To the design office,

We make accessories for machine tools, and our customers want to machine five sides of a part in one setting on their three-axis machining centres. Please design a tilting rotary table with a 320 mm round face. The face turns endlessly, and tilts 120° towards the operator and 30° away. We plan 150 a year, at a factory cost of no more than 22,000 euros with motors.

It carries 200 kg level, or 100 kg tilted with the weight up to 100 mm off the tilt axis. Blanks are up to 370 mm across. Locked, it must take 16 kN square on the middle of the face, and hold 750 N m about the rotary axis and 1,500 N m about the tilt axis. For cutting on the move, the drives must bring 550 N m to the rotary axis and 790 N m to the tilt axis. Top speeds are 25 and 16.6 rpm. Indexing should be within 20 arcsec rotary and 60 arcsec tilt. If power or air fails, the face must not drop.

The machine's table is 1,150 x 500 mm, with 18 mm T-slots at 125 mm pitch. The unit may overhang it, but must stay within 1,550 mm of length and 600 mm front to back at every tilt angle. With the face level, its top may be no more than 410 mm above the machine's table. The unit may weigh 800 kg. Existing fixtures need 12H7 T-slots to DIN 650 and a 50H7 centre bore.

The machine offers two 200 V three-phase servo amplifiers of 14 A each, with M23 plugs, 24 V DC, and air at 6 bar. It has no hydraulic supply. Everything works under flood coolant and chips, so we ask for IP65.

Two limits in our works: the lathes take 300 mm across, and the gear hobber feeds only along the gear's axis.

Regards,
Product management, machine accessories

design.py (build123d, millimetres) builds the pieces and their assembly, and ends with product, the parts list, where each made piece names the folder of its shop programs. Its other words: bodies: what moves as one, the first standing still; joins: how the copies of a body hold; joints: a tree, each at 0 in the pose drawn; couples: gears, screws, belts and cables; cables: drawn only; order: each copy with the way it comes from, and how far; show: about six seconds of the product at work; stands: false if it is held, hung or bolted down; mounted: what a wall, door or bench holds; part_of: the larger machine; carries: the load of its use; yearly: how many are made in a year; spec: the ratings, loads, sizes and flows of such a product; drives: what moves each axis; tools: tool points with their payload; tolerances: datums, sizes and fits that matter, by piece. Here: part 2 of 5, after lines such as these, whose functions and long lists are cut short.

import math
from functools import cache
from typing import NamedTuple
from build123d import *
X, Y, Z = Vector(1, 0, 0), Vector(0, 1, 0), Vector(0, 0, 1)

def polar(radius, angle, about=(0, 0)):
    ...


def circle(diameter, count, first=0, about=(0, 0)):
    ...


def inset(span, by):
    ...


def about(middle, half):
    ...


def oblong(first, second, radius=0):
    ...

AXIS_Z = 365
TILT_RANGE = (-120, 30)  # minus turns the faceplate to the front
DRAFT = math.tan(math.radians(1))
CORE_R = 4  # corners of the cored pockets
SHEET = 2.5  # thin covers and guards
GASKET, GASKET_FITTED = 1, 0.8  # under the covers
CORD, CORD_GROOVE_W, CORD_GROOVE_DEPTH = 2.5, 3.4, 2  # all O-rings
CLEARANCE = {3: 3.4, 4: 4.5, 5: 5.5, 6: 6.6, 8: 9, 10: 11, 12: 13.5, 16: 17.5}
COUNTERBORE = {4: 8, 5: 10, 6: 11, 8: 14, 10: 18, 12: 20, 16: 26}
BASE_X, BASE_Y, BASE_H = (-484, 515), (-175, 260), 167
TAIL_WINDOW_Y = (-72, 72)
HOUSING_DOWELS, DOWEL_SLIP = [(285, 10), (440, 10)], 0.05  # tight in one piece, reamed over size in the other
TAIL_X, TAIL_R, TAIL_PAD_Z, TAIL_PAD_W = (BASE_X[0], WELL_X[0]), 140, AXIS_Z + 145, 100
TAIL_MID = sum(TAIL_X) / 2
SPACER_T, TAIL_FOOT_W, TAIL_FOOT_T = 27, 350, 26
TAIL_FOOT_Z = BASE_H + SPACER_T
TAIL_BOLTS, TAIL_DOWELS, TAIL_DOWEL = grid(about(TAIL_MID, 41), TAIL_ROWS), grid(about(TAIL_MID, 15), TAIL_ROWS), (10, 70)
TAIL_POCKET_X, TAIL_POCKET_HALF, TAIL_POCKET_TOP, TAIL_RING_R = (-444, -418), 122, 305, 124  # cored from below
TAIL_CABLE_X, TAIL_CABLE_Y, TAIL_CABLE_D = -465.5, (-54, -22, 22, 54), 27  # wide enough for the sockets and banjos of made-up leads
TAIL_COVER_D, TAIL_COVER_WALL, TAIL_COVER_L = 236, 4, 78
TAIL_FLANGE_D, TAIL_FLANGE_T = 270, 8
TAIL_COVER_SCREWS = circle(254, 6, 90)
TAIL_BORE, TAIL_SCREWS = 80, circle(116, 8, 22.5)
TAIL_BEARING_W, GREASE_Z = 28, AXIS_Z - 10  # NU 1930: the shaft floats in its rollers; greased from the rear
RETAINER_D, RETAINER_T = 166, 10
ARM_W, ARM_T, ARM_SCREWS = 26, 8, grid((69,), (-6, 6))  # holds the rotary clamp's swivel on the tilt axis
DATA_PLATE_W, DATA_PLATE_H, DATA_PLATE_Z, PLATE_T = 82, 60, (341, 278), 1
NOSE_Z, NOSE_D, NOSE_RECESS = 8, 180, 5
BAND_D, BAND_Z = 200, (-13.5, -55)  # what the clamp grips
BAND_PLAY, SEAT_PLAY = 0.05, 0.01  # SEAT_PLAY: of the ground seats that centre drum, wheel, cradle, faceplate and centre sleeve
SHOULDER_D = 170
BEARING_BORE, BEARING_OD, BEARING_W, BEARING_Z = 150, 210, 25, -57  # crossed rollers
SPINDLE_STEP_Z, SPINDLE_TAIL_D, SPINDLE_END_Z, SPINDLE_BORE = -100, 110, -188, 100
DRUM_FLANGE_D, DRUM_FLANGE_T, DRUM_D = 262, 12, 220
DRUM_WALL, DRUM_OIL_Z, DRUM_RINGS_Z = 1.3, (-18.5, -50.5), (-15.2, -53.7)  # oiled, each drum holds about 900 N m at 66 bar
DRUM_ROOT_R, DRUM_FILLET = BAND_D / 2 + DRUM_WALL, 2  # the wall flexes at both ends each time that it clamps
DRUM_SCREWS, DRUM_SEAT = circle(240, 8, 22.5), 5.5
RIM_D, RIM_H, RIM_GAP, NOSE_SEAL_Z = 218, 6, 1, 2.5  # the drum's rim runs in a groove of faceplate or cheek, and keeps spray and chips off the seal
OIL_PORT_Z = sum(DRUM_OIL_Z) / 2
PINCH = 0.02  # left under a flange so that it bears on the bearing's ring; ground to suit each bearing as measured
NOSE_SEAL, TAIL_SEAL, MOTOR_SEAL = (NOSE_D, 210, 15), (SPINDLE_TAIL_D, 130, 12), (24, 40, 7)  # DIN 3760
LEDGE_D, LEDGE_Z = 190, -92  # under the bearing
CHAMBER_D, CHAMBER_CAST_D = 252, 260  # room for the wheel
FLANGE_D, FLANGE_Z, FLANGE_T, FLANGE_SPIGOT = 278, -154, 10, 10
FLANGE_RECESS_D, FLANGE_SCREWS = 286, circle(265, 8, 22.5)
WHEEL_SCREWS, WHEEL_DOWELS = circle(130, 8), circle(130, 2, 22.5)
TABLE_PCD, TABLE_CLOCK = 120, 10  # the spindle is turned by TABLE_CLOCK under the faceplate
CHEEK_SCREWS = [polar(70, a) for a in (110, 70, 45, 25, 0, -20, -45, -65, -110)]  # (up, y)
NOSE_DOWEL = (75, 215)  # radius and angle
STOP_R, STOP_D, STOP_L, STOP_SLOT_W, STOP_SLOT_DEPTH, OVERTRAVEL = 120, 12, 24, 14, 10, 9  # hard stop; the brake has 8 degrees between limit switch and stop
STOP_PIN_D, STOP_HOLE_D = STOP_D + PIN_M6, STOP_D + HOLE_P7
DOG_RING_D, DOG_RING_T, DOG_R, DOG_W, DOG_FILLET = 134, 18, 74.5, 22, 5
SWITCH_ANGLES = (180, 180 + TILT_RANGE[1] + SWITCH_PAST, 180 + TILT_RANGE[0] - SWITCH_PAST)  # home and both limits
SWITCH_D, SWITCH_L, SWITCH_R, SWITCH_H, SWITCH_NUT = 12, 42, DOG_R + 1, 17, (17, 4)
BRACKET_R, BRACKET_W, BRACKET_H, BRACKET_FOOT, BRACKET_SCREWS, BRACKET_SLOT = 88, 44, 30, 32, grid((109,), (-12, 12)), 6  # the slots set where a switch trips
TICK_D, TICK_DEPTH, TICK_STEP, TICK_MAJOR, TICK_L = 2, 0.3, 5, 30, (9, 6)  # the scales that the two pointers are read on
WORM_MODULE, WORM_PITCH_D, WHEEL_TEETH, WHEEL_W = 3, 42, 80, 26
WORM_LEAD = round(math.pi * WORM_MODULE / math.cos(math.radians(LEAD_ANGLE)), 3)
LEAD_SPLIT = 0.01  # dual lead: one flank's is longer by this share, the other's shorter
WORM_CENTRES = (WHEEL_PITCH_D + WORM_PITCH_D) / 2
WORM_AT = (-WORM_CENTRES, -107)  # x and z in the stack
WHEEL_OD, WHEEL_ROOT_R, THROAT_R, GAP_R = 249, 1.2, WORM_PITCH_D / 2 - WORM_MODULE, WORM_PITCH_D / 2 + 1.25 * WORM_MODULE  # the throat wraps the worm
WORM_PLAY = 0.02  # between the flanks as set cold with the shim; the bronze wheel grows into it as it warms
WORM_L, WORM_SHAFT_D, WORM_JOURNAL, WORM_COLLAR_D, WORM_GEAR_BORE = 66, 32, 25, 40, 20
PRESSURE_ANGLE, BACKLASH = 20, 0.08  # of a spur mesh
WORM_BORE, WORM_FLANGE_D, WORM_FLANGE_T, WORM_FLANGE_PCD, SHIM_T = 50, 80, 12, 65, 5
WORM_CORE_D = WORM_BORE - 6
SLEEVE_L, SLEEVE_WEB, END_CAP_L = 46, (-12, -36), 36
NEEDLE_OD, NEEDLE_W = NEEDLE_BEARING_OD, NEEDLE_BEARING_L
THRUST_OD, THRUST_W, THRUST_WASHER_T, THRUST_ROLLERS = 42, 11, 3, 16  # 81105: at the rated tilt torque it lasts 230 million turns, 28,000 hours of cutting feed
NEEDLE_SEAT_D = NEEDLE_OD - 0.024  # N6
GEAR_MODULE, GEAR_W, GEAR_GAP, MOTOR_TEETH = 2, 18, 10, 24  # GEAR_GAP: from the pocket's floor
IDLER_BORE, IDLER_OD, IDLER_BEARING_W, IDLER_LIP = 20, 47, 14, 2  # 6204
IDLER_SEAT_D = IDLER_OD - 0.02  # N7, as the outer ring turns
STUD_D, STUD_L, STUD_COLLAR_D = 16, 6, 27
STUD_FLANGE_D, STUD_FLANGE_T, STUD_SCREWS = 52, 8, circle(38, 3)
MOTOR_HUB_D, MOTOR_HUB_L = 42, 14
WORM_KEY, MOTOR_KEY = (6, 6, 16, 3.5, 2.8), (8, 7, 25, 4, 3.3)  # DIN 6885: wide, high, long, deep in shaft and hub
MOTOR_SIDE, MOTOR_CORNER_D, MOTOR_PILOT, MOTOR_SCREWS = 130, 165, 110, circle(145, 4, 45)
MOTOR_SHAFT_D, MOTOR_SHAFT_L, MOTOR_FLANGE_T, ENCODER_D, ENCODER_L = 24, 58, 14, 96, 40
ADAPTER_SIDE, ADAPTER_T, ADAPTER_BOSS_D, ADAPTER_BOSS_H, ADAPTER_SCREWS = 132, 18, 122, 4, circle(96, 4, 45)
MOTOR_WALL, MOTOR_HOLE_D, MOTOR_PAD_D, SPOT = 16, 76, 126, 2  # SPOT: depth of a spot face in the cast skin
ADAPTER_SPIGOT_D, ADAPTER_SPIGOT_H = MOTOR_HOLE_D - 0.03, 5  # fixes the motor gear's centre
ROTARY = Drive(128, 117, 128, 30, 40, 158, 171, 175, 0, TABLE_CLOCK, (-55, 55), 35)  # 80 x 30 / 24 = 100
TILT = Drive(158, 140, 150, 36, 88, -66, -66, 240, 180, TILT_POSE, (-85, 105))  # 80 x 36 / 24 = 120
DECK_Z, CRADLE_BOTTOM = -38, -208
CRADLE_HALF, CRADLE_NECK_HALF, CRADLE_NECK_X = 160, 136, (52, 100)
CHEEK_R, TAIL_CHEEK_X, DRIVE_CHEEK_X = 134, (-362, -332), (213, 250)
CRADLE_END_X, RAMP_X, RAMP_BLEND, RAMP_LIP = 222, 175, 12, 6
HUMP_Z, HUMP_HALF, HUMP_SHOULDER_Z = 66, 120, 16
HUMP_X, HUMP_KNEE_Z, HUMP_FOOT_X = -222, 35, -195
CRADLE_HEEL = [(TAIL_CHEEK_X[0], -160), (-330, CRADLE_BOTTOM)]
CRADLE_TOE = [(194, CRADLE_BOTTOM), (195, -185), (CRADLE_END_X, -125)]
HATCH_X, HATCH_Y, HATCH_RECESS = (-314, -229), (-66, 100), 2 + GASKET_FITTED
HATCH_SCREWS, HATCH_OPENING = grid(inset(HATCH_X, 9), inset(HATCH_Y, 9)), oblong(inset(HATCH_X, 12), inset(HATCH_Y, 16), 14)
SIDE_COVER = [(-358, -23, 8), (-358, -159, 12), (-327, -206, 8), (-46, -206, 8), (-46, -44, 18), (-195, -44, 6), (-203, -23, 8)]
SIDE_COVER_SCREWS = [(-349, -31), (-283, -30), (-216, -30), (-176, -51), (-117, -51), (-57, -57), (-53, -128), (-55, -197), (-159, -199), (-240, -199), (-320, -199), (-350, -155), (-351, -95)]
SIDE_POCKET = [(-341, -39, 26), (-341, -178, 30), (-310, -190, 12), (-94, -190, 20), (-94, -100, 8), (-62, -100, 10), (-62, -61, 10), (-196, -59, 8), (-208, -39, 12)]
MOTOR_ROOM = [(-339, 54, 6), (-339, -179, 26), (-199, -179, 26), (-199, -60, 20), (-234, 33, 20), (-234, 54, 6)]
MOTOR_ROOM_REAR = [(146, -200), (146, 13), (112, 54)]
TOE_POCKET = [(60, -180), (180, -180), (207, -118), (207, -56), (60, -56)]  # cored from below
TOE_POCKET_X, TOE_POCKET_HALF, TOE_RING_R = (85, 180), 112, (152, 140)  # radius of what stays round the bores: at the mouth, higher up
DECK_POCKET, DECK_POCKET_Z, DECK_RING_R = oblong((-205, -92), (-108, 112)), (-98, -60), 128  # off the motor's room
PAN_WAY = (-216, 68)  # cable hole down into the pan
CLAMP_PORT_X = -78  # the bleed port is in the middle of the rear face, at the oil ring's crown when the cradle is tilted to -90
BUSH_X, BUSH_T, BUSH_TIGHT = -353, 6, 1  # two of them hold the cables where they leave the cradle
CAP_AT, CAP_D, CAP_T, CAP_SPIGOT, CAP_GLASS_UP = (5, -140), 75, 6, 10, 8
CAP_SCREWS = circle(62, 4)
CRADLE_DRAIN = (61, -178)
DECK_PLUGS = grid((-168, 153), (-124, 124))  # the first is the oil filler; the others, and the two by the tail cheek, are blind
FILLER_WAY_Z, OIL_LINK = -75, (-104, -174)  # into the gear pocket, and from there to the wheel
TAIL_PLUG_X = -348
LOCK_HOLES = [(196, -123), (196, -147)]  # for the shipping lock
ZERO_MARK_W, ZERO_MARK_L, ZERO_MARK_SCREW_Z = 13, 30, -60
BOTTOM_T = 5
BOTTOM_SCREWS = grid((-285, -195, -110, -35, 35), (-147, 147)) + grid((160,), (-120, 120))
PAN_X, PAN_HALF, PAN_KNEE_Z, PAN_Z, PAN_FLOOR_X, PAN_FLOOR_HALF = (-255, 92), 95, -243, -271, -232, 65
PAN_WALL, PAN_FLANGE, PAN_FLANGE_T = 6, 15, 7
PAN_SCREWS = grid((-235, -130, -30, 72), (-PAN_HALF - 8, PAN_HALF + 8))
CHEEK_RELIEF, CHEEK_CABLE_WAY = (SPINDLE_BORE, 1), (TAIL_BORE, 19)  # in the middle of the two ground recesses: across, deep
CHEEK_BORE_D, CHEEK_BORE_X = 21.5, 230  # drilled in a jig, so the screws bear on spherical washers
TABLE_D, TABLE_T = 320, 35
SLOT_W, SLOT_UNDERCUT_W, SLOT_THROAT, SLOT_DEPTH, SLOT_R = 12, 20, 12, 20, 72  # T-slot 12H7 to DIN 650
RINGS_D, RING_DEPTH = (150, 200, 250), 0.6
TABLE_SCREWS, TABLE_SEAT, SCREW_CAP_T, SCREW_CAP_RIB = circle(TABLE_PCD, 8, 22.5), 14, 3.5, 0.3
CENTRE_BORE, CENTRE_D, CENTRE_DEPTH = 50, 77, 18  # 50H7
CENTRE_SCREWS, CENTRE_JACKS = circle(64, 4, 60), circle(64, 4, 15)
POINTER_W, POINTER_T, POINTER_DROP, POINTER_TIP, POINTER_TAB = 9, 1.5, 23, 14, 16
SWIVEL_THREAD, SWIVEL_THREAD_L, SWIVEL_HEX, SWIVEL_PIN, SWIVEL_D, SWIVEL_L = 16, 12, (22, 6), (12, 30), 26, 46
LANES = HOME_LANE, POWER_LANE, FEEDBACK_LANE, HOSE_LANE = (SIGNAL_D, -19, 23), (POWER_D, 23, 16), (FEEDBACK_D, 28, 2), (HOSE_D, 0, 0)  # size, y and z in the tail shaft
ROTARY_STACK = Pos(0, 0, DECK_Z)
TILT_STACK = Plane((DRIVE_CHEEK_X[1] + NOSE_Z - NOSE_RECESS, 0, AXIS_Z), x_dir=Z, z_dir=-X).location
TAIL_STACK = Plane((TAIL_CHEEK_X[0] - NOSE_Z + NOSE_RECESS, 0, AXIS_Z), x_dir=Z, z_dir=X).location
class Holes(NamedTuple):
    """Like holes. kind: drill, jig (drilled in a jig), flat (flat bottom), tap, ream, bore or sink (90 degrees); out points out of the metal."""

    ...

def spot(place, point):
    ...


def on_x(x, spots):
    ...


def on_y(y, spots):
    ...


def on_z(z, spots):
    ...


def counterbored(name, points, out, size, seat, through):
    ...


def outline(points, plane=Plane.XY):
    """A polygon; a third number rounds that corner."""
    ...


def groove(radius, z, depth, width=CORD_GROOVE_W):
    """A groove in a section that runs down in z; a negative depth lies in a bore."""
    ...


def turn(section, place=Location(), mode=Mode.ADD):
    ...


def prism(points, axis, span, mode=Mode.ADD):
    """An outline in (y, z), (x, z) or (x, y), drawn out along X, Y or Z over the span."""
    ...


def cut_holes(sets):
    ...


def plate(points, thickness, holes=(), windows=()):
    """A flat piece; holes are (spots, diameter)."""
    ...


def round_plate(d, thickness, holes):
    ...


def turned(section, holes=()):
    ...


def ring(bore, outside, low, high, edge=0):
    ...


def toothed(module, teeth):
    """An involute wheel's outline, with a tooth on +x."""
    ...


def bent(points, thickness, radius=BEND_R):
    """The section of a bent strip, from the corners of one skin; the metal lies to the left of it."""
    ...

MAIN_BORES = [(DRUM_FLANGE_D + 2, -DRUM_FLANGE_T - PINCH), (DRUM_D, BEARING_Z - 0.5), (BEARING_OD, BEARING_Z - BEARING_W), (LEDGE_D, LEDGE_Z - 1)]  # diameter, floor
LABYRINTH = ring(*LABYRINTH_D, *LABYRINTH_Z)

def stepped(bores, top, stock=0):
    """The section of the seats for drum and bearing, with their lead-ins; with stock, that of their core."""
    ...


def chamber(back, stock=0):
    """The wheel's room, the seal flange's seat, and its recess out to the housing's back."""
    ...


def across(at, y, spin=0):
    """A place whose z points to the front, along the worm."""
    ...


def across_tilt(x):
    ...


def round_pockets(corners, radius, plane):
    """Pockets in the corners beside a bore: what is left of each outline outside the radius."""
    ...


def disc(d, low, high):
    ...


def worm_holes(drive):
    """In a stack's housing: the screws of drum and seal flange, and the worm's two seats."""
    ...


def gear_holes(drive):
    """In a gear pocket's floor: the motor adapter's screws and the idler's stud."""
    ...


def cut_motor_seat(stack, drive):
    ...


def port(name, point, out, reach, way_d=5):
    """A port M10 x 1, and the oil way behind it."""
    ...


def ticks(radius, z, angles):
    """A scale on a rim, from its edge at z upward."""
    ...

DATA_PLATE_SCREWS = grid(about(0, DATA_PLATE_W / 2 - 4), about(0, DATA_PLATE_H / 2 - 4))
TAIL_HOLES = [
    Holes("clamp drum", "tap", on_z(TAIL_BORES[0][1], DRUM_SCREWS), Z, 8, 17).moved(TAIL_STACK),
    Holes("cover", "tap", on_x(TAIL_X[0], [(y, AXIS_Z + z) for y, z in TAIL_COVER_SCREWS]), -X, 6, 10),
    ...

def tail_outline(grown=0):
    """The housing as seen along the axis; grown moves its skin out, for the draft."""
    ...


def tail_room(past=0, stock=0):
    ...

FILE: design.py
def tail_pocket(past=0):
    section = oblong(about(0, TAIL_POCKET_HALF), (TAIL_FOOT_Z - AXIS_Z - past - CORE_R, TAIL_POCKET_TOP - AXIS_Z))
    return extrude(round_pockets([section], TAIL_RING_R, across_tilt(TAIL_POCKET_X[0])), TAIL_POCKET_X[1] - TAIL_POCKET_X[0], dir=X, mode=Mode.PRIVATE)


def make_tail_housing():
    with BuildPart() as housing:
        extrude(Plane.YZ.offset(TAIL_X[0]) * tail_outline(), TAIL_X[1] - TAIL_X[0], dir=X)
        add([tail_room(), tail_pocket()], mode=Mode.SUBTRACT)
        cut_holes(TAIL_HOLES)
    return housing.part


SPACER_NOTCH_X = about(0, TAIL_MID - TAIL_CABLE_X + TAIL_CABLE_D / 2)
SPACER_HALF = (TAIL_X[1] - TAIL_X[0]) / 2
SPACER_OUTLINE = [(-SPACER_HALF, 0.1), (SPACER_NOTCH_X[0], 0.1), (SPACER_NOTCH_X[0], TAIL_WINDOW_Y[1], 11), (SPACER_NOTCH_X[1], TAIL_WINDOW_Y[1], 11), (SPACER_NOTCH_X[1], 0.1),
                  (SPACER_HALF, 0.1), (SPACER_HALF, TAIL_FOOT_W / 2), (-SPACER_HALF, TAIL_FOOT_W / 2)]
SPACER_HOLES = [Holes(name, kind, [(x - TAIL_MID, y, SPACER_T) for x, y in spots if y > 0], Z, d, SPACER_T + 1)
                for name, kind, spots, d in (("foot bolts", "drill", TAIL_BOLTS, CLEARANCE[16]), ("foot pins", "ream", TAIL_DOWELS, TAIL_DOWEL[0]))]


def make_tail_spacer():
    with BuildPart() as spacer:
        prism(SPACER_OUTLINE, Z, (0, SPACER_T))
        cut_holes(SPACER_HOLES)
    return spacer.part


TAIL_FLANGE_HOLES = [([(0, 0)], TAIL_COVER_D - 2 * TAIL_COVER_WALL - 8), (TAIL_COVER_SCREWS, CLEARANCE[6])]
TAIL_TUBE_L = TAIL_COVER_L - TAIL_FLANGE_T - TAIL_COVER_WALL


def make_tail_cover_flange():
    return round_plate(TAIL_FLANGE_D, TAIL_FLANGE_T, TAIL_FLANGE_HOLES)


def make_tail_gasket():
    return round_plate(TAIL_FLANGE_D, GASKET, TAIL_FLANGE_HOLES)


def make_tail_cover_tube():
    return turned(ring(TAIL_COVER_D - 2 * TAIL_COVER_WALL, TAIL_COVER_D, 0, TAIL_TUBE_L))


def make_tail_cover_disc():
    return turned(disc(TAIL_COVER_D, 0, TAIL_COVER_WALL))


def make_data_plate():
    return plate(oblong(about(0, DATA_PLATE_W / 2), about(0, DATA_PLATE_H / 2), 2), PLATE_T, [(DATA_PLATE_SCREWS, CLEARANCE[3])])


# ================================================================ spindles, clamps, wheels
NOSE_R, BAND_R, WHEEL_SEAT_R, DRUM_R = (NOSE_D - SEAT_PLAY) / 2, (BAND_D - BAND_PLAY) / 2, (BEARING_BORE - SEAT_PLAY) / 2, (DRUM_D - SEAT_PLAY) / 2


def nose(bore):
    """From the bore over nose and clamp band to the bearing's shoulder."""
    return [(bore / 2, NOSE_Z, 1), (NOSE_R, NOSE_Z, 1), (NOSE_R, BAND_Z[0]), (BAND_R, BAND_Z[0], 1), (BAND_R, BAND_Z[1], 1), (SHOULDER_D / 2, BAND_Z[1]), (SHOULDER_D / 2, BEARING_Z), (BEARING_BORE / 2, BEARING_Z)]


RELIEF_Z = BEARING_Z - BEARING_W - 0.5
SPINDLE = [*nose(SPINDLE_BORE), *groove(BEARING_BORE / 2, RELIEF_Z, 0.6, 3)[:3], (WHEEL_SEAT_R, RELIEF_Z - 1.5), (WHEEL_SEAT_R, SPINDLE_STEP_Z, 1),
           (SPINDLE_TAIL_D / 2 - 0.02, SPINDLE_STEP_Z), (SPINDLE_TAIL_D / 2 - 0.02, SPINDLE_END_Z, 1.5), (SPINDLE_BORE / 2, SPINDLE_END_Z, 1)]
NOSE_PIN = Holes("dowel", "ream", on_z(NOSE_Z, [polar(*NOSE_DOWEL)]), Z, 10, 10)
SPINDLE_HOLES = [
    Holes("faceplate", "tap", on_z(NOSE_Z, circle(TABLE_PCD, 8, 22.5 - TABLE_CLOCK)), Z, 10, 22),
    Holes("cradle", "tap", on_z(NOSE_Z, CHEEK_SCREWS), Z, 10, 22),
    NOSE_PIN,
    Holes("wheel", "tap", on_z(SPINDLE_STEP_Z, WHEEL_SCREWS), -Z, 10, 18),
    Holes("wheel dowels", "ream", on_z(SPINDLE_STEP_Z, WHEEL_DOWELS), -Z, 8, 11),
]


def make_spindle():
    return turned(SPINDLE, SPINDLE_HOLES)


RETAINER_Z = BEARING_Z - TAIL_BEARING_W
TAIL_END_Z, RETAINER_BACK_Z, RETAINER_PILOT_R = RETAINER_Z + 3.5, RETAINER_Z - RETAINER_T, BEARING_BORE / 2 - 0.05
TAIL_SHAFT = [*nose(TAIL_BORE), (BEARING_BORE / 2, TAIL_END_Z, 1), (TAIL_BORE / 2, TAIL_END_Z, 1)]
TAIL_SHAFT_HOLES = [Holes("cradle", "drill", on_z(NOSE_Z, TAIL_SCREWS), Z, CLEARANCE[10], NOSE_Z - RETAINER_Z), NOSE_PIN]
RETAINER = [(TAIL_BORE / 2, TAIL_END_Z - PINCH, 1), (RETAINER_PILOT_R, TAIL_END_Z - PINCH, 0.5), (RETAINER_PILOT_R, RETAINER_Z), (RETAINER_D / 2, RETAINER_Z, 0.5), (RETAINER_D / 2, RETAINER_BACK_Z, 1), (TAIL_BORE / 2, RETAINER_BACK_Z, 3)]
RETAINER_HOLES = [Holes("cradle", "drill", on_z(RETAINER_BACK_Z, TAIL_SCREWS), -Z, CLEARANCE[10], RETAINER_T + 5), Holes("swivel arm", "tap", on_z(RETAINER_BACK_Z, ARM_SCREWS), -Z, 5, RETAINER_T + 6)]
ARM = [(-ARM_W / 2, -ARM_W / 2, 12), (RETAINER_D / 2 - 4, -ARM_W / 2, 3), (RETAINER_D / 2 - 4, ARM_W / 2, 3), (-ARM_W / 2, ARM_W / 2, 12)]
ARM_HOLES = [Holes("retainer", "drill", on_z(ARM_T, ARM_SCREWS), Z, CLEARANCE[5], ARM_T + 1), Holes("swivel", "tap", [(0, 0, ARM_T)], Z, SWIVEL_THREAD, ARM_T + 3, 1.5)]


def make_tail_shaft():
    return turned(TAIL_SHAFT, TAIL_SHAFT_HOLES)


def make_bearing_retainer():
    return turned(RETAINER, RETAINER_HOLES)


def make_swivel_arm():
    with BuildPart() as arm:
        prism(ARM, Z, (0, ARM_T))
        cut_holes(ARM_HOLES)
    return arm.part


SEAL_FLOOR_Z = NOSE_SEAL_Z - NOSE_SEAL[2]
DRUM = [(NOSE_SEAL[1] / 2, RIM_H, 1), (RIM_D / 2, RIM_H, 0.5), (RIM_D / 2, 0), (DRUM_FLANGE_D / 2, 0, 1), (DRUM_FLANGE_D / 2, -DRUM_FLANGE_T, 1), (DRUM_R, -DRUM_FLANGE_T), *groove(DRUM_R, DRUM_RINGS_Z[0], CORD_GROOVE_DEPTH),
        *groove(DRUM_R, OIL_PORT_Z, DRUM_R - DRUM_ROOT_R, DRUM_OIL_Z[0] - DRUM_OIL_Z[1]), *groove(DRUM_R, DRUM_RINGS_Z[1], CORD_GROOVE_DEPTH),
        (DRUM_R, BEARING_Z, 0.8), (BAND_D / 2, BEARING_Z, 0.5), (BAND_D / 2, SEAL_FLOOR_Z, 0.8), (NOSE_SEAL[1] / 2, SEAL_FLOOR_Z)]
DRUM_HOLES = [*counterbored("housing", on_z(0, DRUM_SCREWS), Z, 8, DRUM_SEAT, DRUM_FLANGE_T), Holes("stop pin", "ream", [(-STOP_R, 0, 0)], Z, STOP_HOLE_D, DRUM_FLANGE_T + 1)]


def make_clamp_drum():
    with BuildPart() as drum:
        turn(DRUM)
        fillet([e for e in drum.edges().filter_by(GeomType.CIRCLE) if math.isclose(e.radius, DRUM_ROOT_R)], DRUM_FILLET)
        cut_holes(DRUM_HOLES)
    return drum.part


class Flank(NamedTuple):
    """One side of the worm's groove, with a lead of its own; the thread thickens toward the gear."""

    side: int
    play: float = 0

    @property
    def lead(self):
        return round(WORM_LEAD * (1 - self.side * LEAD_SPLIT), 3)

    def z(self, radius, turns):
        return turns * self.lead + self.side * (WORM_LEAD / 4 + self.play + (radius - WORM_PITCH_D / 2) * math.tan(math.radians(PRESSURE_ANGLE)))

    def generated(self, radius, off):
        """Degrees from the middle of a wheel's tooth to what this flank leaves of it as it rolls through, at a radius and so far off the mid-plane."""
        def touched(roll):
            up, along = polar(radius, roll)
            x = WORM_CENTRES - up
            return roll - 360 / WHEEL_TEETH * (along - self.z(math.hypot(x, off), math.atan2(off, x) / math.tau)) / self.lead

        return self.side * min(self.side * touched(tenths / 10) for tenths in range(-150, 151))


TIGHT_FLANKS = Flank(-1), Flank(1)
FLANKS = Flank(-1, WORM_PLAY), Flank(1)  # cut on the lathe, and lapped after hardening in place of thread grinding
WHEEL_Z, WHEEL_WEB_Z, WHEEL_HUB_Z = about(WORM_AT[1], WHEEL_W / 2), SPINDLE_STEP_Z - PINCH, BEARING_Z - BEARING_W
WHEEL = [(BEARING_BORE / 2, WHEEL_HUB_Z, 1), (SHOULDER_D / 2, WHEEL_HUB_Z, 1), (SHOULDER_D / 2, WHEEL_Z[1]), (WHEEL_OD / 2, WHEEL_Z[1]), (WHEEL_OD / 2, WHEEL_Z[0]),
         (SPINDLE_TAIL_D / 2 + 0.5, WHEEL_Z[0], 0.5), (SPINDLE_TAIL_D / 2 + 0.5, WHEEL_WEB_Z, 1), (BEARING_BORE / 2, WHEEL_WEB_Z)]
WHEEL_HOLES = [Holes("spindle", "drill", on_z(WHEEL_Z[0], WHEEL_SCREWS), -Z, CLEARANCE[10], 21), Holes("dowels", "ream", on_z(WHEEL_Z[0], WHEEL_DOWELS), -Z, 8, 21)]


def wheel_root(off):
    return WORM_CENTRES - math.sqrt(GAP_R ** 2 - off ** 2)


def wheel_gap(off):
    """The gap between two teeth, so far off the mid-plane, as the worm generates it."""
    radii = [wheel_root(off) + (WHEEL_OD / 2 + 0.5 - wheel_root(off)) * k / 4 for k in range(5)]
    second, first = ([polar(r, flank.generated(r, off) - flank.side * 180 / WHEEL_TEETH) for r in radii] for flank in TIGHT_FLANKS)
    with BuildSketch() as gap:
        with BuildLine():
            Spline(*first)
            Line(first[-1], second[-1])
            Spline(*second[::-1])
            Line(second[0], first[0])
        make_face()
        fillet(gap.vertices().sort_by(Axis.X)[:2], WHEEL_ROOT_R)
    return Pos(0, 0, WORM_AT[1] + off) * gap.sketch


def make_worm_wheel():
    """Throated, so that each tooth bears on the worm along a line across its face."""
    with BuildPart() as gap:
        loft([wheel_gap((WHEEL_W + 1) * k / 8) for k in range(-4, 5)])
    with BuildPart() as wheel:
        turn(WHEEL)
        with Locations((0, 0, WORM_AT[1])):
            Torus(WORM_CENTRES, THROAT_R, mode=Mode.SUBTRACT)
        with PolarLocations(0, WHEEL_TEETH, 180 / WHEEL_TEETH):
            add(gap.part, mode=Mode.SUBTRACT)
        cut_holes(WHEEL_HOLES)
    return wheel.part


FLANGE_BACK_Z, FLANGE_RING_Z = FLANGE_Z - FLANGE_T, FLANGE_Z + FLANGE_SPIGOT / 2 - 0.5
TAIL_SEAL_Z = FLANGE_BACK_Z + TAIL_SEAL[2] + 0.5
FLANGE_SPIGOT_R = CHAMBER_D / 2 - 0.07
SEAL_FLANGE = [(SPINDLE_TAIL_D / 2 + 3, FLANGE_Z + FLANGE_SPIGOT, 0.5), (FLANGE_SPIGOT_R, FLANGE_Z + FLANGE_SPIGOT, 1), *groove(FLANGE_SPIGOT_R, FLANGE_RING_Z, CORD_GROOVE_DEPTH), (FLANGE_SPIGOT_R, FLANGE_Z),
               (FLANGE_D / 2, FLANGE_Z, 0.5), (FLANGE_D / 2, FLANGE_BACK_Z, 0.5), (TAIL_SEAL[1] / 2, FLANGE_BACK_Z, 1), (TAIL_SEAL[1] / 2, TAIL_SEAL_Z), (SPINDLE_TAIL_D / 2 + 3, TAIL_SEAL_Z, 0.5)]
BRACKET_PLACES = [Pos(0, 0, FLANGE_BACK_Z) * Rot(0, 0, angle) * Rot(180, 0, 0) for angle in SWITCH_ANGLES]
SEAL_FLANGE_HOLES = [Holes("housing", "drill", on_z(FLANGE_BACK_Z, FLANGE_SCREWS), -Z, CLEARANCE[6], FLANGE_T + 1),
                     Holes("switch brackets", "tap", [spot(place, p) for place in BRACKET_PLACES for p in BRACKET_SCREWS], -Z, 5, 10)]


def make_seal_flange():
    return turned(SEAL_FLANGE, SEAL_FLANGE_HOLES)


DOG_RING_HOLES = [Holes("set screw", "tap", [(-DOG_RING_D / 2, 0, 0)], -X, 8, 15)]


def dog_outline():
    with BuildSketch() as dog:
        Rectangle(DOG_R, DOG_W, align=(Align.MIN, Align.CENTER))
        Circle(DOG_R, mode=Mode.INTERSECT)
        Circle(DOG_RING_D / 2)
        fillet([v for v in dog.vertices() if abs(v.Y) > 1 and 0 < v.X < DOG_RING_D / 2], DOG_FILLET)
    return dog.sketch


def make_dog_ring():
    with BuildPart() as dog_ring:
        extrude(dog_outline(), DOG_RING_T / 2, both=True)
        turn(ring(SPINDLE_TAIL_D, 2 * DOG_R + 2, -DOG_RING_T / 2, DOG_RING_T / 2, 0.5), mode=Mode.INTERSECT)
        cut_holes(DOG_RING_HOLES)
    return dog_ring.part


BRACKET_SKIN = [(BRACKET_R, BRACKET_H), (BRACKET_R, 0), (BRACKET_R + BRACKET_FOOT, 0)]


def bracket_slots(spots):
    with BuildSketch() as slots:
        with Locations(*spots):
            SlotCenterToCenter(BRACKET_SLOT, CLEARANCE[5], rotation=90)
    return slots.sketch


def make_switch_bracket():
    with BuildPart() as bracket:
        prism(bent(BRACKET_SKIN, SHEET), Y, about(0, BRACKET_W / 2))
        extrude(bracket_slots(BRACKET_SCREWS), SHEET, dir=Z, mode=Mode.SUBTRACT)
        cut_holes([Holes("switch", "flat", [(BRACKET_R, 0, SWITCH_H)], -X, SWITCH_D + 0.5, SHEET)])
    return bracket.part


# ================================================================ worms and gears
WORM_TIP_R, WORM_ROOT_R = WORM_PITCH_D / 2 + WORM_MODULE, WORM_PITCH_D / 2 - 1.25 * WORM_MODULE
CIRCLIP_GROOVE, CIRCLIP_T = (19, 1.3), 1.2  # DIN 471, 20
BORE_CLIP_GROOVE, BORE_CLIP_T = (49.5, 1.85), 1.75  # DIN 472, 47


def worm_gap(turns):
    radii = WORM_ROOT_R, WORM_TIP_R + 0.5
    return outline([(r, flank.z(r, turns)) for flank in FLANKS for r in radii[::-flank.side]], Plane.XZ).face()


def clip_end(radius, at, end):
    """A shaft's end from its tip down to the circlip, whose groove starts at at."""
    return [(0, end), (radius, end, 0.5), *groove(radius, at + CIRCLIP_GROOVE[1] / 2, radius - CIRCLIP_GROOVE[0] / 2, CIRCLIP_GROOVE[1])]


def worm_section(drive):
    gear, collar, far = drive.floor + GEAR_GAP, drive.front + SHIM_T + SLEEVE_WEB[1] - THRUST_W, END_CAP_L + SHIM_T + 1 - drive.rear
    seat, journal, shaft, tip = WORM_GEAR_BORE / 2 - 0.01, WORM_JOURNAL / 2, WORM_SHAFT_D / 2, far - SHIM_T - NEEDLE_W - 6
    return [*clip_end(seat, gear + GEAR_W, gear + GEAR_W + 3), (seat, gear), (journal, gear, 1), (journal, collar), (WORM_COLLAR_D / 2, collar, 0.5), (WORM_COLLAR_D / 2, collar - 8), (shaft, collar - 8),
            (shaft, WORM_L / 2), (WORM_TIP_R, WORM_L / 2, 3), (WORM_TIP_R, -WORM_L / 2, 3), (shaft, -WORM_L / 2), (shaft, far, 1), (journal, far), (journal, tip, 1), (0, tip)]


def worm_thread(drive):
    """The lock nut's thread, M25 x 1.5: from, to."""
    return drive.floor + GEAR_GAP, drive.front + SHIM_T + SLEEVE_WEB[0] + THRUST_W - 1.5


def key_place(key, shaft_d, z):
    return Plane((shaft_d / 2 - key[3], 0, z), x_dir=Z, z_dir=X).location


def cut_keyseat(key, shaft_d, z):
    with BuildSketch() as seat:
        SlotOverall(key[2], key[0])
    extrude(key_place(key, shaft_d, z) * seat.sketch, key[1], dir=X, mode=Mode.SUBTRACT)


def worm(drive):
    turns = math.ceil(WORM_L / 2 / WORM_LEAD + 0.5)
    with BuildPart() as shaft:
        turn(worm_section(drive))
        for k in range(-turns, turns):
            one_turn = Edge.make_helix(WORM_LEAD, WORM_LEAD, WORM_PITCH_D / 2, center=(0, 0, k * WORM_LEAD))
            add(Solid.sweep_multi([worm_gap(k), worm_gap(k + 1)], one_turn, is_frenet=True), mode=Mode.SUBTRACT)
        cut_keyseat(WORM_KEY, WORM_GEAR_BORE, drive.floor + GEAR_GAP + GEAR_W / 2)
    return shaft.part


def make_rotary_worm():
    return worm(ROTARY)


def make_tilt_worm():
    return worm(TILT)


PILOT_R, WORM_SCREWS, WORM_SCREW_SEAT = WORM_BORE / 2 - 0.015, circle(WORM_FLANGE_PCD, 4, 45), 6.5
SLEEVE = [(THRUST_OD / 2 + 0.5, WORM_FLANGE_T, 0.5), (WORM_FLANGE_D / 2, WORM_FLANGE_T, 0.5), (WORM_FLANGE_D / 2, 0, 0.5), (PILOT_R, 0), (PILOT_R, -SLEEVE_L, 1), (THRUST_OD / 2 + 0.5, -SLEEVE_L, 0.5),
          (THRUST_OD / 2 + 0.5, SLEEVE_WEB[1]), (NEEDLE_SEAT_D / 2, SLEEVE_WEB[1], 0.5), (NEEDLE_SEAT_D / 2, SLEEVE_WEB[0], 0.5), (THRUST_OD / 2 + 0.5, SLEEVE_WEB[0])]
END_CAP = [(0, WORM_FLANGE_T), (WORM_FLANGE_D / 2, WORM_FLANGE_T, 0.5), (WORM_FLANGE_D / 2, 0, 0.5), (PILOT_R, 0), *groove(PILOT_R, -6, CORD_GROOVE_DEPTH), (PILOT_R, -END_CAP_L, 1),
           (NEEDLE_SEAT_D / 2, -END_CAP_L, 0.5), (NEEDLE_SEAT_D / 2, NEEDLE_W + 2 - END_CAP_L), (WORM_JOURNAL / 2 + 1.5, NEEDLE_W + 2 - END_CAP_L), (WORM_JOURNAL / 2 + 1.5, NEEDLE_W + 12 - END_CAP_L), (0, NEEDLE_W + 12 - END_CAP_L)]
WORM_FLANGE_HOLES = counterbored("housing", on_z(WORM_FLANGE_T, WORM_SCREWS), Z, 6, WORM_SCREW_SEAT, WORM_FLANGE_T)


def make_worm_sleeve():
    return turned(SLEEVE, WORM_FLANGE_HOLES)


def make_worm_end_cap():
    return turned(END_CAP, WORM_FLANGE_HOLES)


def make_worm_shim():
    """Half of the ring that sets the worm's backlash, and comes out with the sleeve backed off: each millimetre ground off takes up 0.02."""
    with BuildPart() as shim:
        add(round_plate(WORM_FLANGE_D, SHIM_T, [([(0, 0)], WORM_BORE + 1.4), (WORM_SCREWS, CLEARANCE[6])]))
        split(bisect_by=Plane.ZX.offset(0.5))
    return shim.part


# Gears, studs and motors are measured from the gear pocket's floor.
GEAR_Z = (GEAR_GAP, GEAR_GAP + GEAR_W)
IDLER_Z = inset(GEAR_Z, -1)
IDLER_BEARING_Z = IDLER_Z[0] + IDLER_LIP
IDLER_CLIP_Z = IDLER_BEARING_Z + IDLER_BEARING_W
MOTOR_FACE_Z, SET_SCREW_Z = -MOTOR_WALL - ADAPTER_T, GEAR_GAP - MOTOR_HUB_L / 2


def tip_r(teeth):
    return GEAR_MODULE * (teeth / 2 + 1)


def worm_gear_blank(teeth):
    return [(WORM_GEAR_BORE / 2, GEAR_Z[1], 0.5), (tip_r(teeth), GEAR_Z[1]), (tip_r(teeth), GEAR_Z[0]), (WORM_GEAR_BORE / 2, GEAR_Z[0], 0.5)]


def idler_blank(teeth):
    seat = IDLER_SEAT_D / 2
    clip = groove(seat, IDLER_CLIP_Z + BORE_CLIP_GROOVE[1] / 2, seat - BORE_CLIP_GROOVE[0] / 2, BORE_CLIP_GROOVE[1])
    return [(seat, IDLER_Z[1], 0.5), (tip_r(teeth), IDLER_Z[1]), (tip_r(teeth), IDLER_Z[0]), (IDLER_OD / 2 - 3, IDLER_Z[0]), (IDLER_OD / 2 - 3, IDLER_BEARING_Z), (seat, IDLER_BEARING_Z), *clip[::-1]]


MOTOR_GEAR = [(MOTOR_SHAFT_D / 2, GEAR_Z[1], 0.5), (tip_r(MOTOR_TEETH), GEAR_Z[1]), (tip_r(MOTOR_TEETH), GEAR_Z[0]), (MOTOR_HUB_D / 2, GEAR_Z[0]), (MOTOR_HUB_D / 2, GEAR_Z[0] - MOTOR_HUB_L, 1), (MOTOR_SHAFT_D / 2, GEAR_Z[0] - MOTOR_HUB_L, 0.5)]
MOTOR_GEAR_HOLES = [Holes("set screw", "tap", [(MOTOR_HUB_D / 2, 0, SET_SCREW_Z)], X, 6, 9)]


def gear(blank, teeth, span, key=None, bore=0, holes=()):
    with BuildPart() as wheel:
        extrude(Pos(0, 0, span[0]) * toothed(GEAR_MODULE, teeth), span[1] - span[0], dir=Z)
        turn(disc(2 * tip_r(teeth) - 10.5, *span), mode=Mode.SUBTRACT)
        turn([(min(r, tip_r(teeth) - 4.8), *rest) for r, *rest in blank])
        if key:
            prism(oblong((0, bore / 2 + key[4]), about(0, key[0] / 2)), Z, (span[0] - MOTOR_HUB_L, span[1]), Mode.SUBTRACT)
        cut_holes(holes)
    return wheel.part


def make_rotary_worm_shaft_gear():
    return gear(worm_gear_blank(ROTARY.worm_teeth), ROTARY.worm_teeth, GEAR_Z, WORM_KEY, WORM_GEAR_BORE)


def make_tilt_worm_shaft_gear():
    return gear(worm_gear_blank(TILT.worm_teeth), TILT.worm_teeth, GEAR_Z, WORM_KEY, WORM_GEAR_BORE)


def make_rotary_idler_gear():
    return gear(idler_blank(ROTARY.idler_teeth), ROTARY.idler_teeth, IDLER_Z)


def make_tilt_idler_gear():
    return gear(idler_blank(TILT.idler_teeth), TILT.idler_teeth, IDLER_Z)


def make_motor_gear():
    return gear(MOTOR_GEAR, MOTOR_TEETH, GEAR_Z, MOTOR_KEY, MOTOR_SHAFT_D, MOTOR_GEAR_HOLES)


STUD = [*clip_end(IDLER_BORE / 2, IDLER_CLIP_Z, IDLER_CLIP_Z + 3.5), (IDLER_BORE / 2, IDLER_BEARING_Z), (STUD_COLLAR_D / 2, IDLER_BEARING_Z, 0.5), (STUD_COLLAR_D / 2, STUD_FLANGE_T),
        (STUD_FLANGE_D / 2, STUD_FLANGE_T, 0.5), (STUD_FLANGE_D / 2, 0, 0.5), (STUD_D / 2 - 0.015, 0), (STUD_D / 2 - 0.015, -STUD_L, 0.8), (0, -STUD_L)]
STUD_HOLES = counterbored("housing", on_z(STUD_FLANGE_T, STUD_SCREWS), Z, 5, 5, STUD_FLANGE_T)


def make_idler_stud():
    return turned(STUD, STUD_HOLES)


ADAPTER_RECESS, ADAPTER_SHAFT_HOLE, ADAPTER_RING_D, ADAPTER_TOP = 4, 30, 113, ADAPTER_T + ADAPTER_SPIGOT_H
ADAPTER_HOLES = [Holes("motor", "tap", on_z(0, MOTOR_SCREWS), -Z, 8, ADAPTER_T), Holes("housing", "tap", on_z(ADAPTER_T, ADAPTER_SCREWS), Z, 8, ADAPTER_T + 3),
                 Holes("shaft", "flat", [(0, 0, ADAPTER_TOP)], Z, ADAPTER_SHAFT_HOLE, ADAPTER_TOP), Holes("shaft seal", "bore", [(0, 0, ADAPTER_TOP)], Z, MOTOR_SEAL[1], MOTOR_SEAL[2] + 0.5)]

def flange_outline(side):
    with BuildSketch() as flange:
        Rectangle(side, side)
        Circle(MOTOR_CORNER_D / 2, mode=Mode.INTERSECT)
    return flange.sketch


def face_groove(d, top):
    return ring(d - CORD_GROOVE_W, d + CORD_GROOVE_W, top - CORD_GROOVE_DEPTH, top)


def make_motor_adapter():
    with BuildPart() as adapter:
        extrude(flange_outline(ADAPTER_SIDE), ADAPTER_T - ADAPTER_BOSS_H, dir=Z)
        turn(disc(ADAPTER_BOSS_D, 0, ADAPTER_T))
        turn([(0, 0), (ADAPTER_SPIGOT_D / 2, 0), (ADAPTER_SPIGOT_D / 2, ADAPTER_TOP, 1), (0, ADAPTER_TOP)])
        turn([(0, 0), (MOTOR_PILOT / 2 + 0.5, 0), (MOTOR_PILOT / 2, 0.5), (MOTOR_PILOT / 2, ADAPTER_RECESS), (0, ADAPTER_RECESS)], mode=Mode.SUBTRACT)
        turn(face_groove(ADAPTER_RING_D, ADAPTER_T), mode=Mode.SUBTRACT)
        cut_holes(ADAPTER_HOLES)
    return adapter.part


# ================================================================ cradle
TILT_IN_CRADLE = Pos(0, 0, -AXIS_Z) * TILT_STACK
TAIL_IN_CRADLE = Pos(0, 0, -AXIS_Z) * TAIL_STACK
CRADLE_PORT, CRADLE_BLEED = (CLAMP_PORT_X, ROTARY.rear, DECK_Z + OIL_PORT_Z), (0, CRADLE_HALF, DECK_Z + OIL_PORT_Z)
WORM_IN_CRADLE = (WORM_AT[0], DECK_Z + WORM_AT[1])
CAP_SPOTS = [(CAP_AT[0] + x, CAP_AT[1] + z) for x, z in CAP_SCREWS]
STOP_SLOT = (180 - TILT_RANGE[1] - OVERTRAVEL, 180 - TILT_RANGE[0] + OVERTRAVEL)  # angles in the tilt stack
CHEEK_SPOTS = [(y, up) for up, y in CHEEK_SCREWS]
DRAIN_SEAT_Y, CHEEK_PLUG_Z = 14 - CRADLE_HALF, CHEEK_R - 3
MATE_PIN = Holes("dowel", "ream", NOSE_PIN.points, -Z, NOSE_PIN.d + DOWEL_SLIP, 9)
CRADLE_HOLES = [
    *[h.moved(ROTARY_STACK) for h in worm_holes(ROTARY) + gear_holes(ROTARY)],
    Holes("tail shaft", "tap", on_z(NOSE_Z, TAIL_SCREWS), -Z, 10, 21).moved(TAIL_IN_CRADLE),
    MATE_PIN.moved(TAIL_IN_CRADLE),
    MATE_PIN.moved(TILT_IN_CRADLE),
    *[Holes("side cover", "tap", on_y(side * CRADLE_HALF, SIDE_COVER_SCREWS), Y * side, 5, 9) for side in (-1, 1)],
    Holes("hatch", "tap", on_z(HUMP_Z - HATCH_RECESS, HATCH_SCREWS), Z, 5, 11),
    Holes("bottom cover", "tap", on_z(CRADLE_BOTTOM, BOTTOM_SCREWS), -Z, 5, 9),
    Holes("cable way", "drill", on_z(CRADLE_BOTTOM, [PAN_WAY]), -Z, 14, 38),
    Holes("inspection port", "bore", on_y(CAP_T - CRADLE_HALF, [CAP_AT]), -Y, WORM_BORE, 32),
    Holes("inspection cap", "tap", on_y(CAP_T - CRADLE_HALF, CAP_SPOTS), -Y, 4, 8),
    Holes("clamp port seat", "flat", [Vector(CRADLE_PORT) + Y * SPOT], Y, 20, SPOT),
    *port("clamp port", CRADLE_PORT, Y, 56, 7),
    *port("bleed port", CRADLE_BLEED, Y, CRADLE_HALF - DRUM_D / 2 + 1),
    Holes("drain seat", "flat", on_y(-CRADLE_HALF, [CRADLE_DRAIN]), -Y, 16, DRAIN_SEAT_Y + CRADLE_HALF),
    *port("drain", (CRADLE_DRAIN[0], DRAIN_SEAT_Y, CRADLE_DRAIN[1]), -Y, 40),
    Holes("deck plugs", "tap", on_z(DECK_Z, DECK_PLUGS), Z, 10, 10, 1),
    Holes("oil filler", "drill", on_z(DECK_Z, DECK_PLUGS[:1]), Z, 7, DECK_Z - FILLER_WAY_Z + 3),
    Holes("oil filler", "drill", on_y(-ROTARY.floor - SPOT, [(DECK_PLUGS[0][0], FILLER_WAY_Z)]), -Y, 8, 7),
    Holes("oil link", "drill", on_y(-ROTARY.floor - SPOT, [OIL_LINK]), -Y, 8, 66),
    Holes("cheek port seat", "flat", [(TAIL_PLUG_X, 0, CHEEK_R)], Z, 14, CHEEK_R - CHEEK_PLUG_Z),
    Holes("cheek port", "tap", [(TAIL_PLUG_X, 0, CHEEK_PLUG_Z)], Z, 10, 10, 1),
    Holes("front port", "tap", [(TAIL_PLUG_X, -CRADLE_HALF, 0)], -Y, 10, 10, 1),
    Holes("shipping lock", "tap", on_y(-CRADLE_NECK_HALF, LOCK_HOLES), -Y, 8, 16),
    Holes("zero mark", "tap", [(0, -CRADLE_HALF, ZERO_MARK_SCREW_Z)], -Y, 4, 9),
]
CHEEK_HOLES = [Holes("cheek counterbores", "jig", on_x(RAMP_X, CHEEK_SPOTS), -X, CHEEK_BORE_D, CHEEK_BORE_X - RAMP_X),
               Holes("cheek screws", "jig", on_x(CHEEK_BORE_X, CHEEK_SPOTS), -X, CLEARANCE[10], DRIVE_CHEEK_X[1] - CHEEK_BORE_X - 2)]
TILT_SCALE = [h.moved(TILT_IN_CRADLE) for h in ticks(CHEEK_R, NOSE_Z - NOSE_RECESS, range(-TILT_RANGE[1], 1 - TILT_RANGE[0], TICK_STEP))]


def cradle_plan(half, z):
    """The body seen from above at a height; the mould parts at the deck, and the cast sides lean in from there."""
    lean = abs(z - DECK_Z) * DRAFT * 1.1
    slope = (CRADLE_HALF - CRADLE_NECK_HALF) / (CRADLE_NECK_X[1] - CRADLE_NECK_X[0])
    side = [(-400, half), (CRADLE_NECK_X[0] - (half - CRADLE_HALF) / slope, half), (CRADLE_NECK_X[1], CRADLE_NECK_HALF), (280, CRADLE_NECK_HALF)]
    return outline([(x, lean - y) for x, y in side] + [(x, y - lean) for x, y in side[::-1]], Plane.XY.offset(z))


def cradle_side():
    ramp_top = DECK_Z + DRIVE_CHEEK_X[0] - RAMP_X
    ramp = [(CRADLE_END_X, ramp_top + RAMP_LIP), (DRIVE_CHEEK_X[0] + RAMP_LIP * DRAFT * 1.1, ramp_top + RAMP_LIP), (DRIVE_CHEEK_X[0], ramp_top, RAMP_BLEND), (RAMP_X, DECK_Z)]
    return [(TAIL_CHEEK_X[0], HUMP_Z), *CRADLE_HEEL, *CRADLE_TOE, *ramp, (HUMP_FOOT_X, DECK_Z), (HUMP_X + 1, HUMP_KNEE_Z), (HUMP_X, HUMP_Z)]


def cradle_end(half):
    drop = (half - CRADLE_HALF) * (HUMP_Z - HUMP_SHOULDER_Z) / (CRADLE_HALF - HUMP_HALF)
    side = [(half, CRADLE_BOTTOM - 20), (half, HUMP_SHOULDER_Z - drop), (HUMP_HALF, HUMP_Z)]
    return side + [(-y, z) for y, z in side[::-1]]


def cheek(inner, outer, foot):
    """A round cheek whose inner face leans out above foot, for the draft."""
    lean = math.copysign((CHEEK_R + 1 - foot) * DRAFT * 1.1, outer - inner)
    with BuildPart() as round_cheek:
        with BuildSketch(Plane.YZ.offset(inner)):
            Circle(CHEEK_R)
        extrude(amount=outer - inner)
        prism([(inner, foot), (inner + lean, CHEEK_R + 1), (inner, CHEEK_R + 1)], Y, about(0, CHEEK_R + 1), Mode.SUBTRACT)
    return round_cheek.part


def cradle_rooms(past=0, stock=0):
    """The main core: spindle bores, wheel chamber and the worm's room."""
    with BuildPart() as rooms:
        turn(stepped(MAIN_BORES, past, stock), ROTARY_STACK)
        turn(chamber(CRADLE_BOTTOM - DECK_Z - past, stock), ROTARY_STACK)
        prism(oblong((WORM_AT[0] - 29, WORM_AT[0] + 40), (WORM_IN_CRADLE[1] - 28, DECK_Z + LEDGE_Z), 6), Y, ROTARY.worm_room)
        prism(oblong((WORM_AT[0] - 29, WORM_AT[0] + 22), (WORM_IN_CRADLE[1], WORM_IN_CRADLE[1] + 29), 12), Y, ROTARY.worm_room)
        turn(disc(WORM_CORE_D, -ROTARY.rear - SPOT - 1, ROTARY.floor + SPOT + 1), across(WORM_IN_CRADLE, 0))
    return rooms.part


def motor_room(past=0):
    wall = MOTOR_WALL + SPOT - ROTARY.floor
    with BuildPart() as room:
        prism(MOTOR_ROOM, Y, (wall, CRADLE_HALF))
        prism([(wall, MOTOR_ROOM_REAR[0][1]), *MOTOR_ROOM_REAR, (wall, MOTOR_ROOM_REAR[-1][1])], X, BASE_X, Mode.INTERSECT)
        prism(SIDE_POCKET, Y, (ROTARY.rear + SPOT, CRADLE_HALF + past))
        extrude(round_pockets([DECK_POCKET], DECK_RING_R, Plane.XY.offset(DECK_POCKET_Z[0])), DECK_POCKET_Z[1] - DECK_POCKET_Z[0], dir=Z)
        prism(HATCH_OPENING, Z, (MOTOR_ROOM[0][1] - 1, HUMP_Z + past))
    return room.part


def cradle_pockets(past=0):
    knee, across_toe = TOE_POCKET[0][1], about(0, TOE_POCKET_HALF)
    with BuildPart() as pockets:
        extrude(round_pockets([oblong((TOE_POCKET_X[0], CRADLE_END_X), across_toe)], TOE_RING_R[1], Plane.XY.offset(knee)), -knee, dir=Z)
        prism(TOE_POCKET, Y, across_toe, Mode.INTERSECT)
        extrude(round_pockets([oblong(TOE_POCKET_X, across_toe)], TOE_RING_R[0], Plane.XY.offset(knee)), knee - CRADLE_BOTTOM + past, dir=-Z)
        prism(SIDE_POCKET, Y, (-CRADLE_HALF - past, -ROTARY.floor - SPOT))
    return pockets.solids()


def nose_recess(bore, depth):
    mouth = NOSE_Z - NOSE_RECESS
    return [(0, mouth), (NOSE_D / 2 + 0.5, mouth), (NOSE_D / 2, mouth + 0.5), (NOSE_D / 2, NOSE_Z), (bore / 2, NOSE_Z), (bore / 2, NOSE_Z + depth), (0, NOSE_Z + depth)]


def make_cradle():
    with BuildPart() as cradle:
        loft([cradle_plan(CRADLE_HALF + 6, z) for z in (CRADLE_BOTTOM, DECK_Z, HUMP_Z)], ruled=True)
        prism(cradle_side(), Y, about(0, CRADLE_HALF + 10), Mode.INTERSECT)
        prism(cradle_end(CRADLE_HALF), X, BASE_X, Mode.INTERSECT)
        add([cheek(*TAIL_CHEEK_X[::-1], HUMP_Z), cheek(*DRIVE_CHEEK_X, 0)])
        add([cradle_rooms(), motor_room(), *cradle_pockets()], mode=Mode.SUBTRACT)
        prism(oblong(inset(HATCH_X, -0.7), inset(HATCH_Y, -0.7), 8.7), Z, (HUMP_Z - HATCH_RECESS, HUMP_Z), Mode.SUBTRACT)
        turn(nose_recess(*CHEEK_RELIEF), TILT_IN_CRADLE, Mode.SUBTRACT)
        turn(nose_recess(*CHEEK_CABLE_WAY), TAIL_IN_CRADLE, Mode.SUBTRACT)
        for stack in (TILT_IN_CRADLE, TAIL_IN_CRADLE):
            turn(LABYRINTH, stack, Mode.SUBTRACT)
        with BuildSketch(Plane(TILT_IN_CRADLE).offset(NOSE_Z - NOSE_RECESS)):
            SlotArc(Edge.make_circle(STOP_R, Plane.XY, *STOP_SLOT), STOP_SLOT_W)
        extrude(amount=STOP_SLOT_DEPTH, mode=Mode.SUBTRACT)
        cut_motor_seat(ROTARY_STACK, ROTARY)
        turn(disc(WORM_FLANGE_D + 2, 0, 20), across(WORM_IN_CRADLE, -ROTARY.front), Mode.SUBTRACT)
        turn(disc(WORM_FLANGE_D + 2, -SPOT, 0), across(WORM_IN_CRADLE, ROTARY.rear), Mode.SUBTRACT)
        turn(disc(CAP_D + 1, -CAP_T, 0), across(CAP_AT, -CRADLE_HALF), Mode.SUBTRACT)
        cut_holes(CRADLE_HOLES + CHEEK_HOLES + TILT_SCALE)
    return cradle.part


def make_side_cover():
    return plate(SIDE_COVER, SHEET, [(SIDE_COVER_SCREWS, CLEARANCE[5])])


def make_side_gasket():
    return plate(SIDE_COVER, GASKET, [(SIDE_COVER_SCREWS, CLEARANCE[5])], [SIDE_POCKET])


HATCH = oblong(HATCH_X, HATCH_Y, 8)


def make_hatch():
    return plate(HATCH, SHEET, [(HATCH_SCREWS, CLEARANCE[5])])


def make_hatch_gasket():
    return plate(HATCH, GASKET, [(HATCH_SCREWS, CLEARANCE[5])], [HATCH_OPENING])


def make_cable_bush():
    # A knife slits it from the rim to each hole; the slits are left out
    return round_plate(TAIL_BORE + BUSH_TIGHT, BUSH_T, [([(y, z)], d) for d, y, z in LANES])


BOTTOM_SIDE = [(CRADLE_HEEL[1][0] + 2, 156, 6), (CRADLE_NECK_X[0] - 2, 156), (CRADLE_NECK_X[1] - 2, 131), (CRADLE_TOE[0][0] - 2, 131, 6)]
BOTTOM_OUTLINE = [(x, -y, *r) for x, y, *r in BOTTOM_SIDE] + BOTTOM_SIDE[::-1]
BOTTOM_WINDOW = oblong((PAN_X[0] + 14, PAN_X[1] - 12), about(0, PAN_HALF - 13), 12)
BOTTOM_TAPS = Holes("pan", "tap", on_z(0, PAN_SCREWS), -Z, 5, BOTTOM_T + 2)


def make_bottom_cover():
    with BuildPart() as cover:
        add(plate(BOTTOM_OUTLINE, BOTTOM_T, [(BOTTOM_SCREWS, CLEARANCE[5])], [BOTTOM_WINDOW]))
        cut_holes([BOTTOM_TAPS])
    return cover.part


def make_bottom_gasket():
    window = oblong((BOTTOM_SIDE[0][0] + 20, TOE_POCKET_X[1]), about(0, TOE_POCKET_HALF), 12)
    return plate(BOTTOM_OUTLINE, GASKET, [(BOTTOM_SCREWS, CLEARANCE[5])], [window])


BOTTOM_Z = CRADLE_BOTTOM - GASKET_FITTED - BOTTOM_T
PAN_TOP = BOTTOM_Z - GASKET_FITTED
PAN_RIM = (inset(PAN_X, -PAN_FLANGE), about(0, PAN_HALF + PAN_FLANGE))
PAN_HOLES = [Holes("screw seats", "flat", on_z(PAN_TOP - PAN_FLANGE_T, PAN_SCREWS), -Z, 11, 1), Holes("screws", "drill", on_z(PAN_TOP - PAN_FLANGE_T + 1, PAN_SCREWS), -Z, CLEARANCE[5], PAN_FLANGE_T)]


def pan_shape(wall=0):
    """Outside of the pan, or with wall its room."""
    knee_x = (PAN_X[0] + PAN_FLOOR_X) / 2
    rows = [(PAN_TOP, PAN_X[0], PAN_X[1], PAN_HALF), (PAN_KNEE_Z + wall / 2, knee_x, PAN_X[1] - 1, PAN_HALF - 1), (PAN_Z + wall, PAN_FLOOR_X, PAN_X[1] - 2, PAN_FLOOR_HALF + wall / 2)]
    with BuildPart() as shape:
        loft([outline(oblong(inset((left, right), wall), about(0, half - wall), 14 - wall), Plane.XY.offset(z)) for z, left, right, half in rows], ruled=True)
    return shape.part


def make_pan():
    with BuildPart() as pan:
        add(pan_shape())
        prism(oblong(*PAN_RIM, 12), Z, (PAN_TOP - PAN_FLANGE_T, PAN_TOP))
        add(pan_shape(PAN_WALL), mode=Mode.SUBTRACT)
        cut_holes(PAN_HOLES)
    return pan.part


def make_pan_gasket():
    return plate(oblong(*PAN_RIM, 12), GASKET, [(PAN_SCREWS, CLEARANCE[5])], [oblong(inset(PAN_X, PAN_WALL), about(0, PAN_HALF - PAN_WALL), 8)])


CAP = [(0, 0), (CAP_D / 2, 0, 0.5), (CAP_D / 2, -CAP_T, 0.5), (PILOT_R, -CAP_T), *groove(PILOT_R, -CAP_T - 4.5, CORD_GROOVE_DEPTH), (PILOT_R, -CAP_T - CAP_SPIGOT, 1), (0, -CAP_T - CAP_SPIGOT)]
CAP_HOLES = [Holes("screws", "drill", on_z(0, CAP_SCREWS), Z, CLEARANCE[4], CAP_T + 1), Holes("screws", "sink", on_z(0, CAP_SCREWS), Z, 9, 0), Holes("oil glass", "tap", [(0, CAP_GLASS_UP, 0)], Z, 16, CAP_T + CAP_SPIGOT + 3, 1.5)]


def make_inspection_cap():
    return turned(CAP, CAP_HOLES)


def make_zero_mark():
    top = DECK_Z + 2
    return plate([(-ZERO_MARK_W / 2, top - ZERO_MARK_L, 6), (ZERO_MARK_W / 2, top - ZERO_MARK_L, 6), (ZERO_MARK_W / 2, top - 7), (0, top, 0.5), (-ZERO_MARK_W / 2, top - 7)], POINTER_T, [([(0, ZERO_MARK_SCREW_Z)], CLEARANCE[4])])


# ================================================================ faceplate
TABLE_FLOOR = NOSE_RECESS - TABLE_T
TABLE_HOLES = [
    Holes("cap seats", "flat", on_z(0, TABLE_SCREWS), Z, COUNTERBORE[10], TABLE_SEAT),
    Holes("spindle", "drill", on_z(-TABLE_SEAT, TABLE_SCREWS), Z, CLEARANCE[10], TABLE_T - TABLE_SEAT),
    Holes("centre sleeve", "tap", on_z(-CENTRE_DEPTH, CENTRE_SCREWS), Z, 4, 8),
    MATE_PIN.moved(ROTARY_STACK * Rot(0, 0, TABLE_CLOCK)),
]
TABLE = [(CENTRE_D / 2, 0, 0.5), (TABLE_D / 2, 0, 1), (TABLE_D / 2, -TABLE_T, 1), (NOSE_D / 2, -TABLE_T, 0.5), (NOSE_D / 2, TABLE_FLOOR), (CENTRE_BORE / 2 + 1, TABLE_FLOOR), (CENTRE_BORE / 2 + 1, -CENTRE_DEPTH), (CENTRE_D / 2, -CENTRE_DEPTH)]
TABLE_SCALE = ticks(TABLE_D / 2, -TABLE_T, range(0, 360, TICK_STEP))


def make_faceplate():
    with BuildPart() as table:
        turn(TABLE)
        turn(LABYRINTH, ROTARY_STACK, Mode.SUBTRACT)
        for d in RINGS_D:
            turn([(d / 2 - RING_DEPTH, 0), (d / 2 + RING_DEPTH, 0), (d / 2, -RING_DEPTH)], mode=Mode.SUBTRACT)
        for width, top in ((SLOT_W, 0), (SLOT_UNDERCUT_W, -SLOT_THROAT)):
            with BuildSketch(Plane.XY.offset(-SLOT_DEPTH)):
                with PolarLocations(SLOT_R + TABLE_D / 4, 4):
                    SlotCenterToCenter(TABLE_D / 2, width)
            extrude(amount=SLOT_DEPTH + top, mode=Mode.SUBTRACT)
        cut_holes(TABLE_HOLES + TABLE_SCALE)
    return table.part


CENTRE = ring(CENTRE_BORE, CENTRE_D - SEAT_PLAY, -CENTRE_DEPTH, 0, 0.8)
CENTRE_HOLES = [*counterbored("faceplate", on_z(0, CENTRE_SCREWS), Z, 4, 8, CENTRE_DEPTH), Holes("jacking screws", "tap", on_z(0, CENTRE_JACKS), Z, 5, CENTRE_DEPTH + 2)]
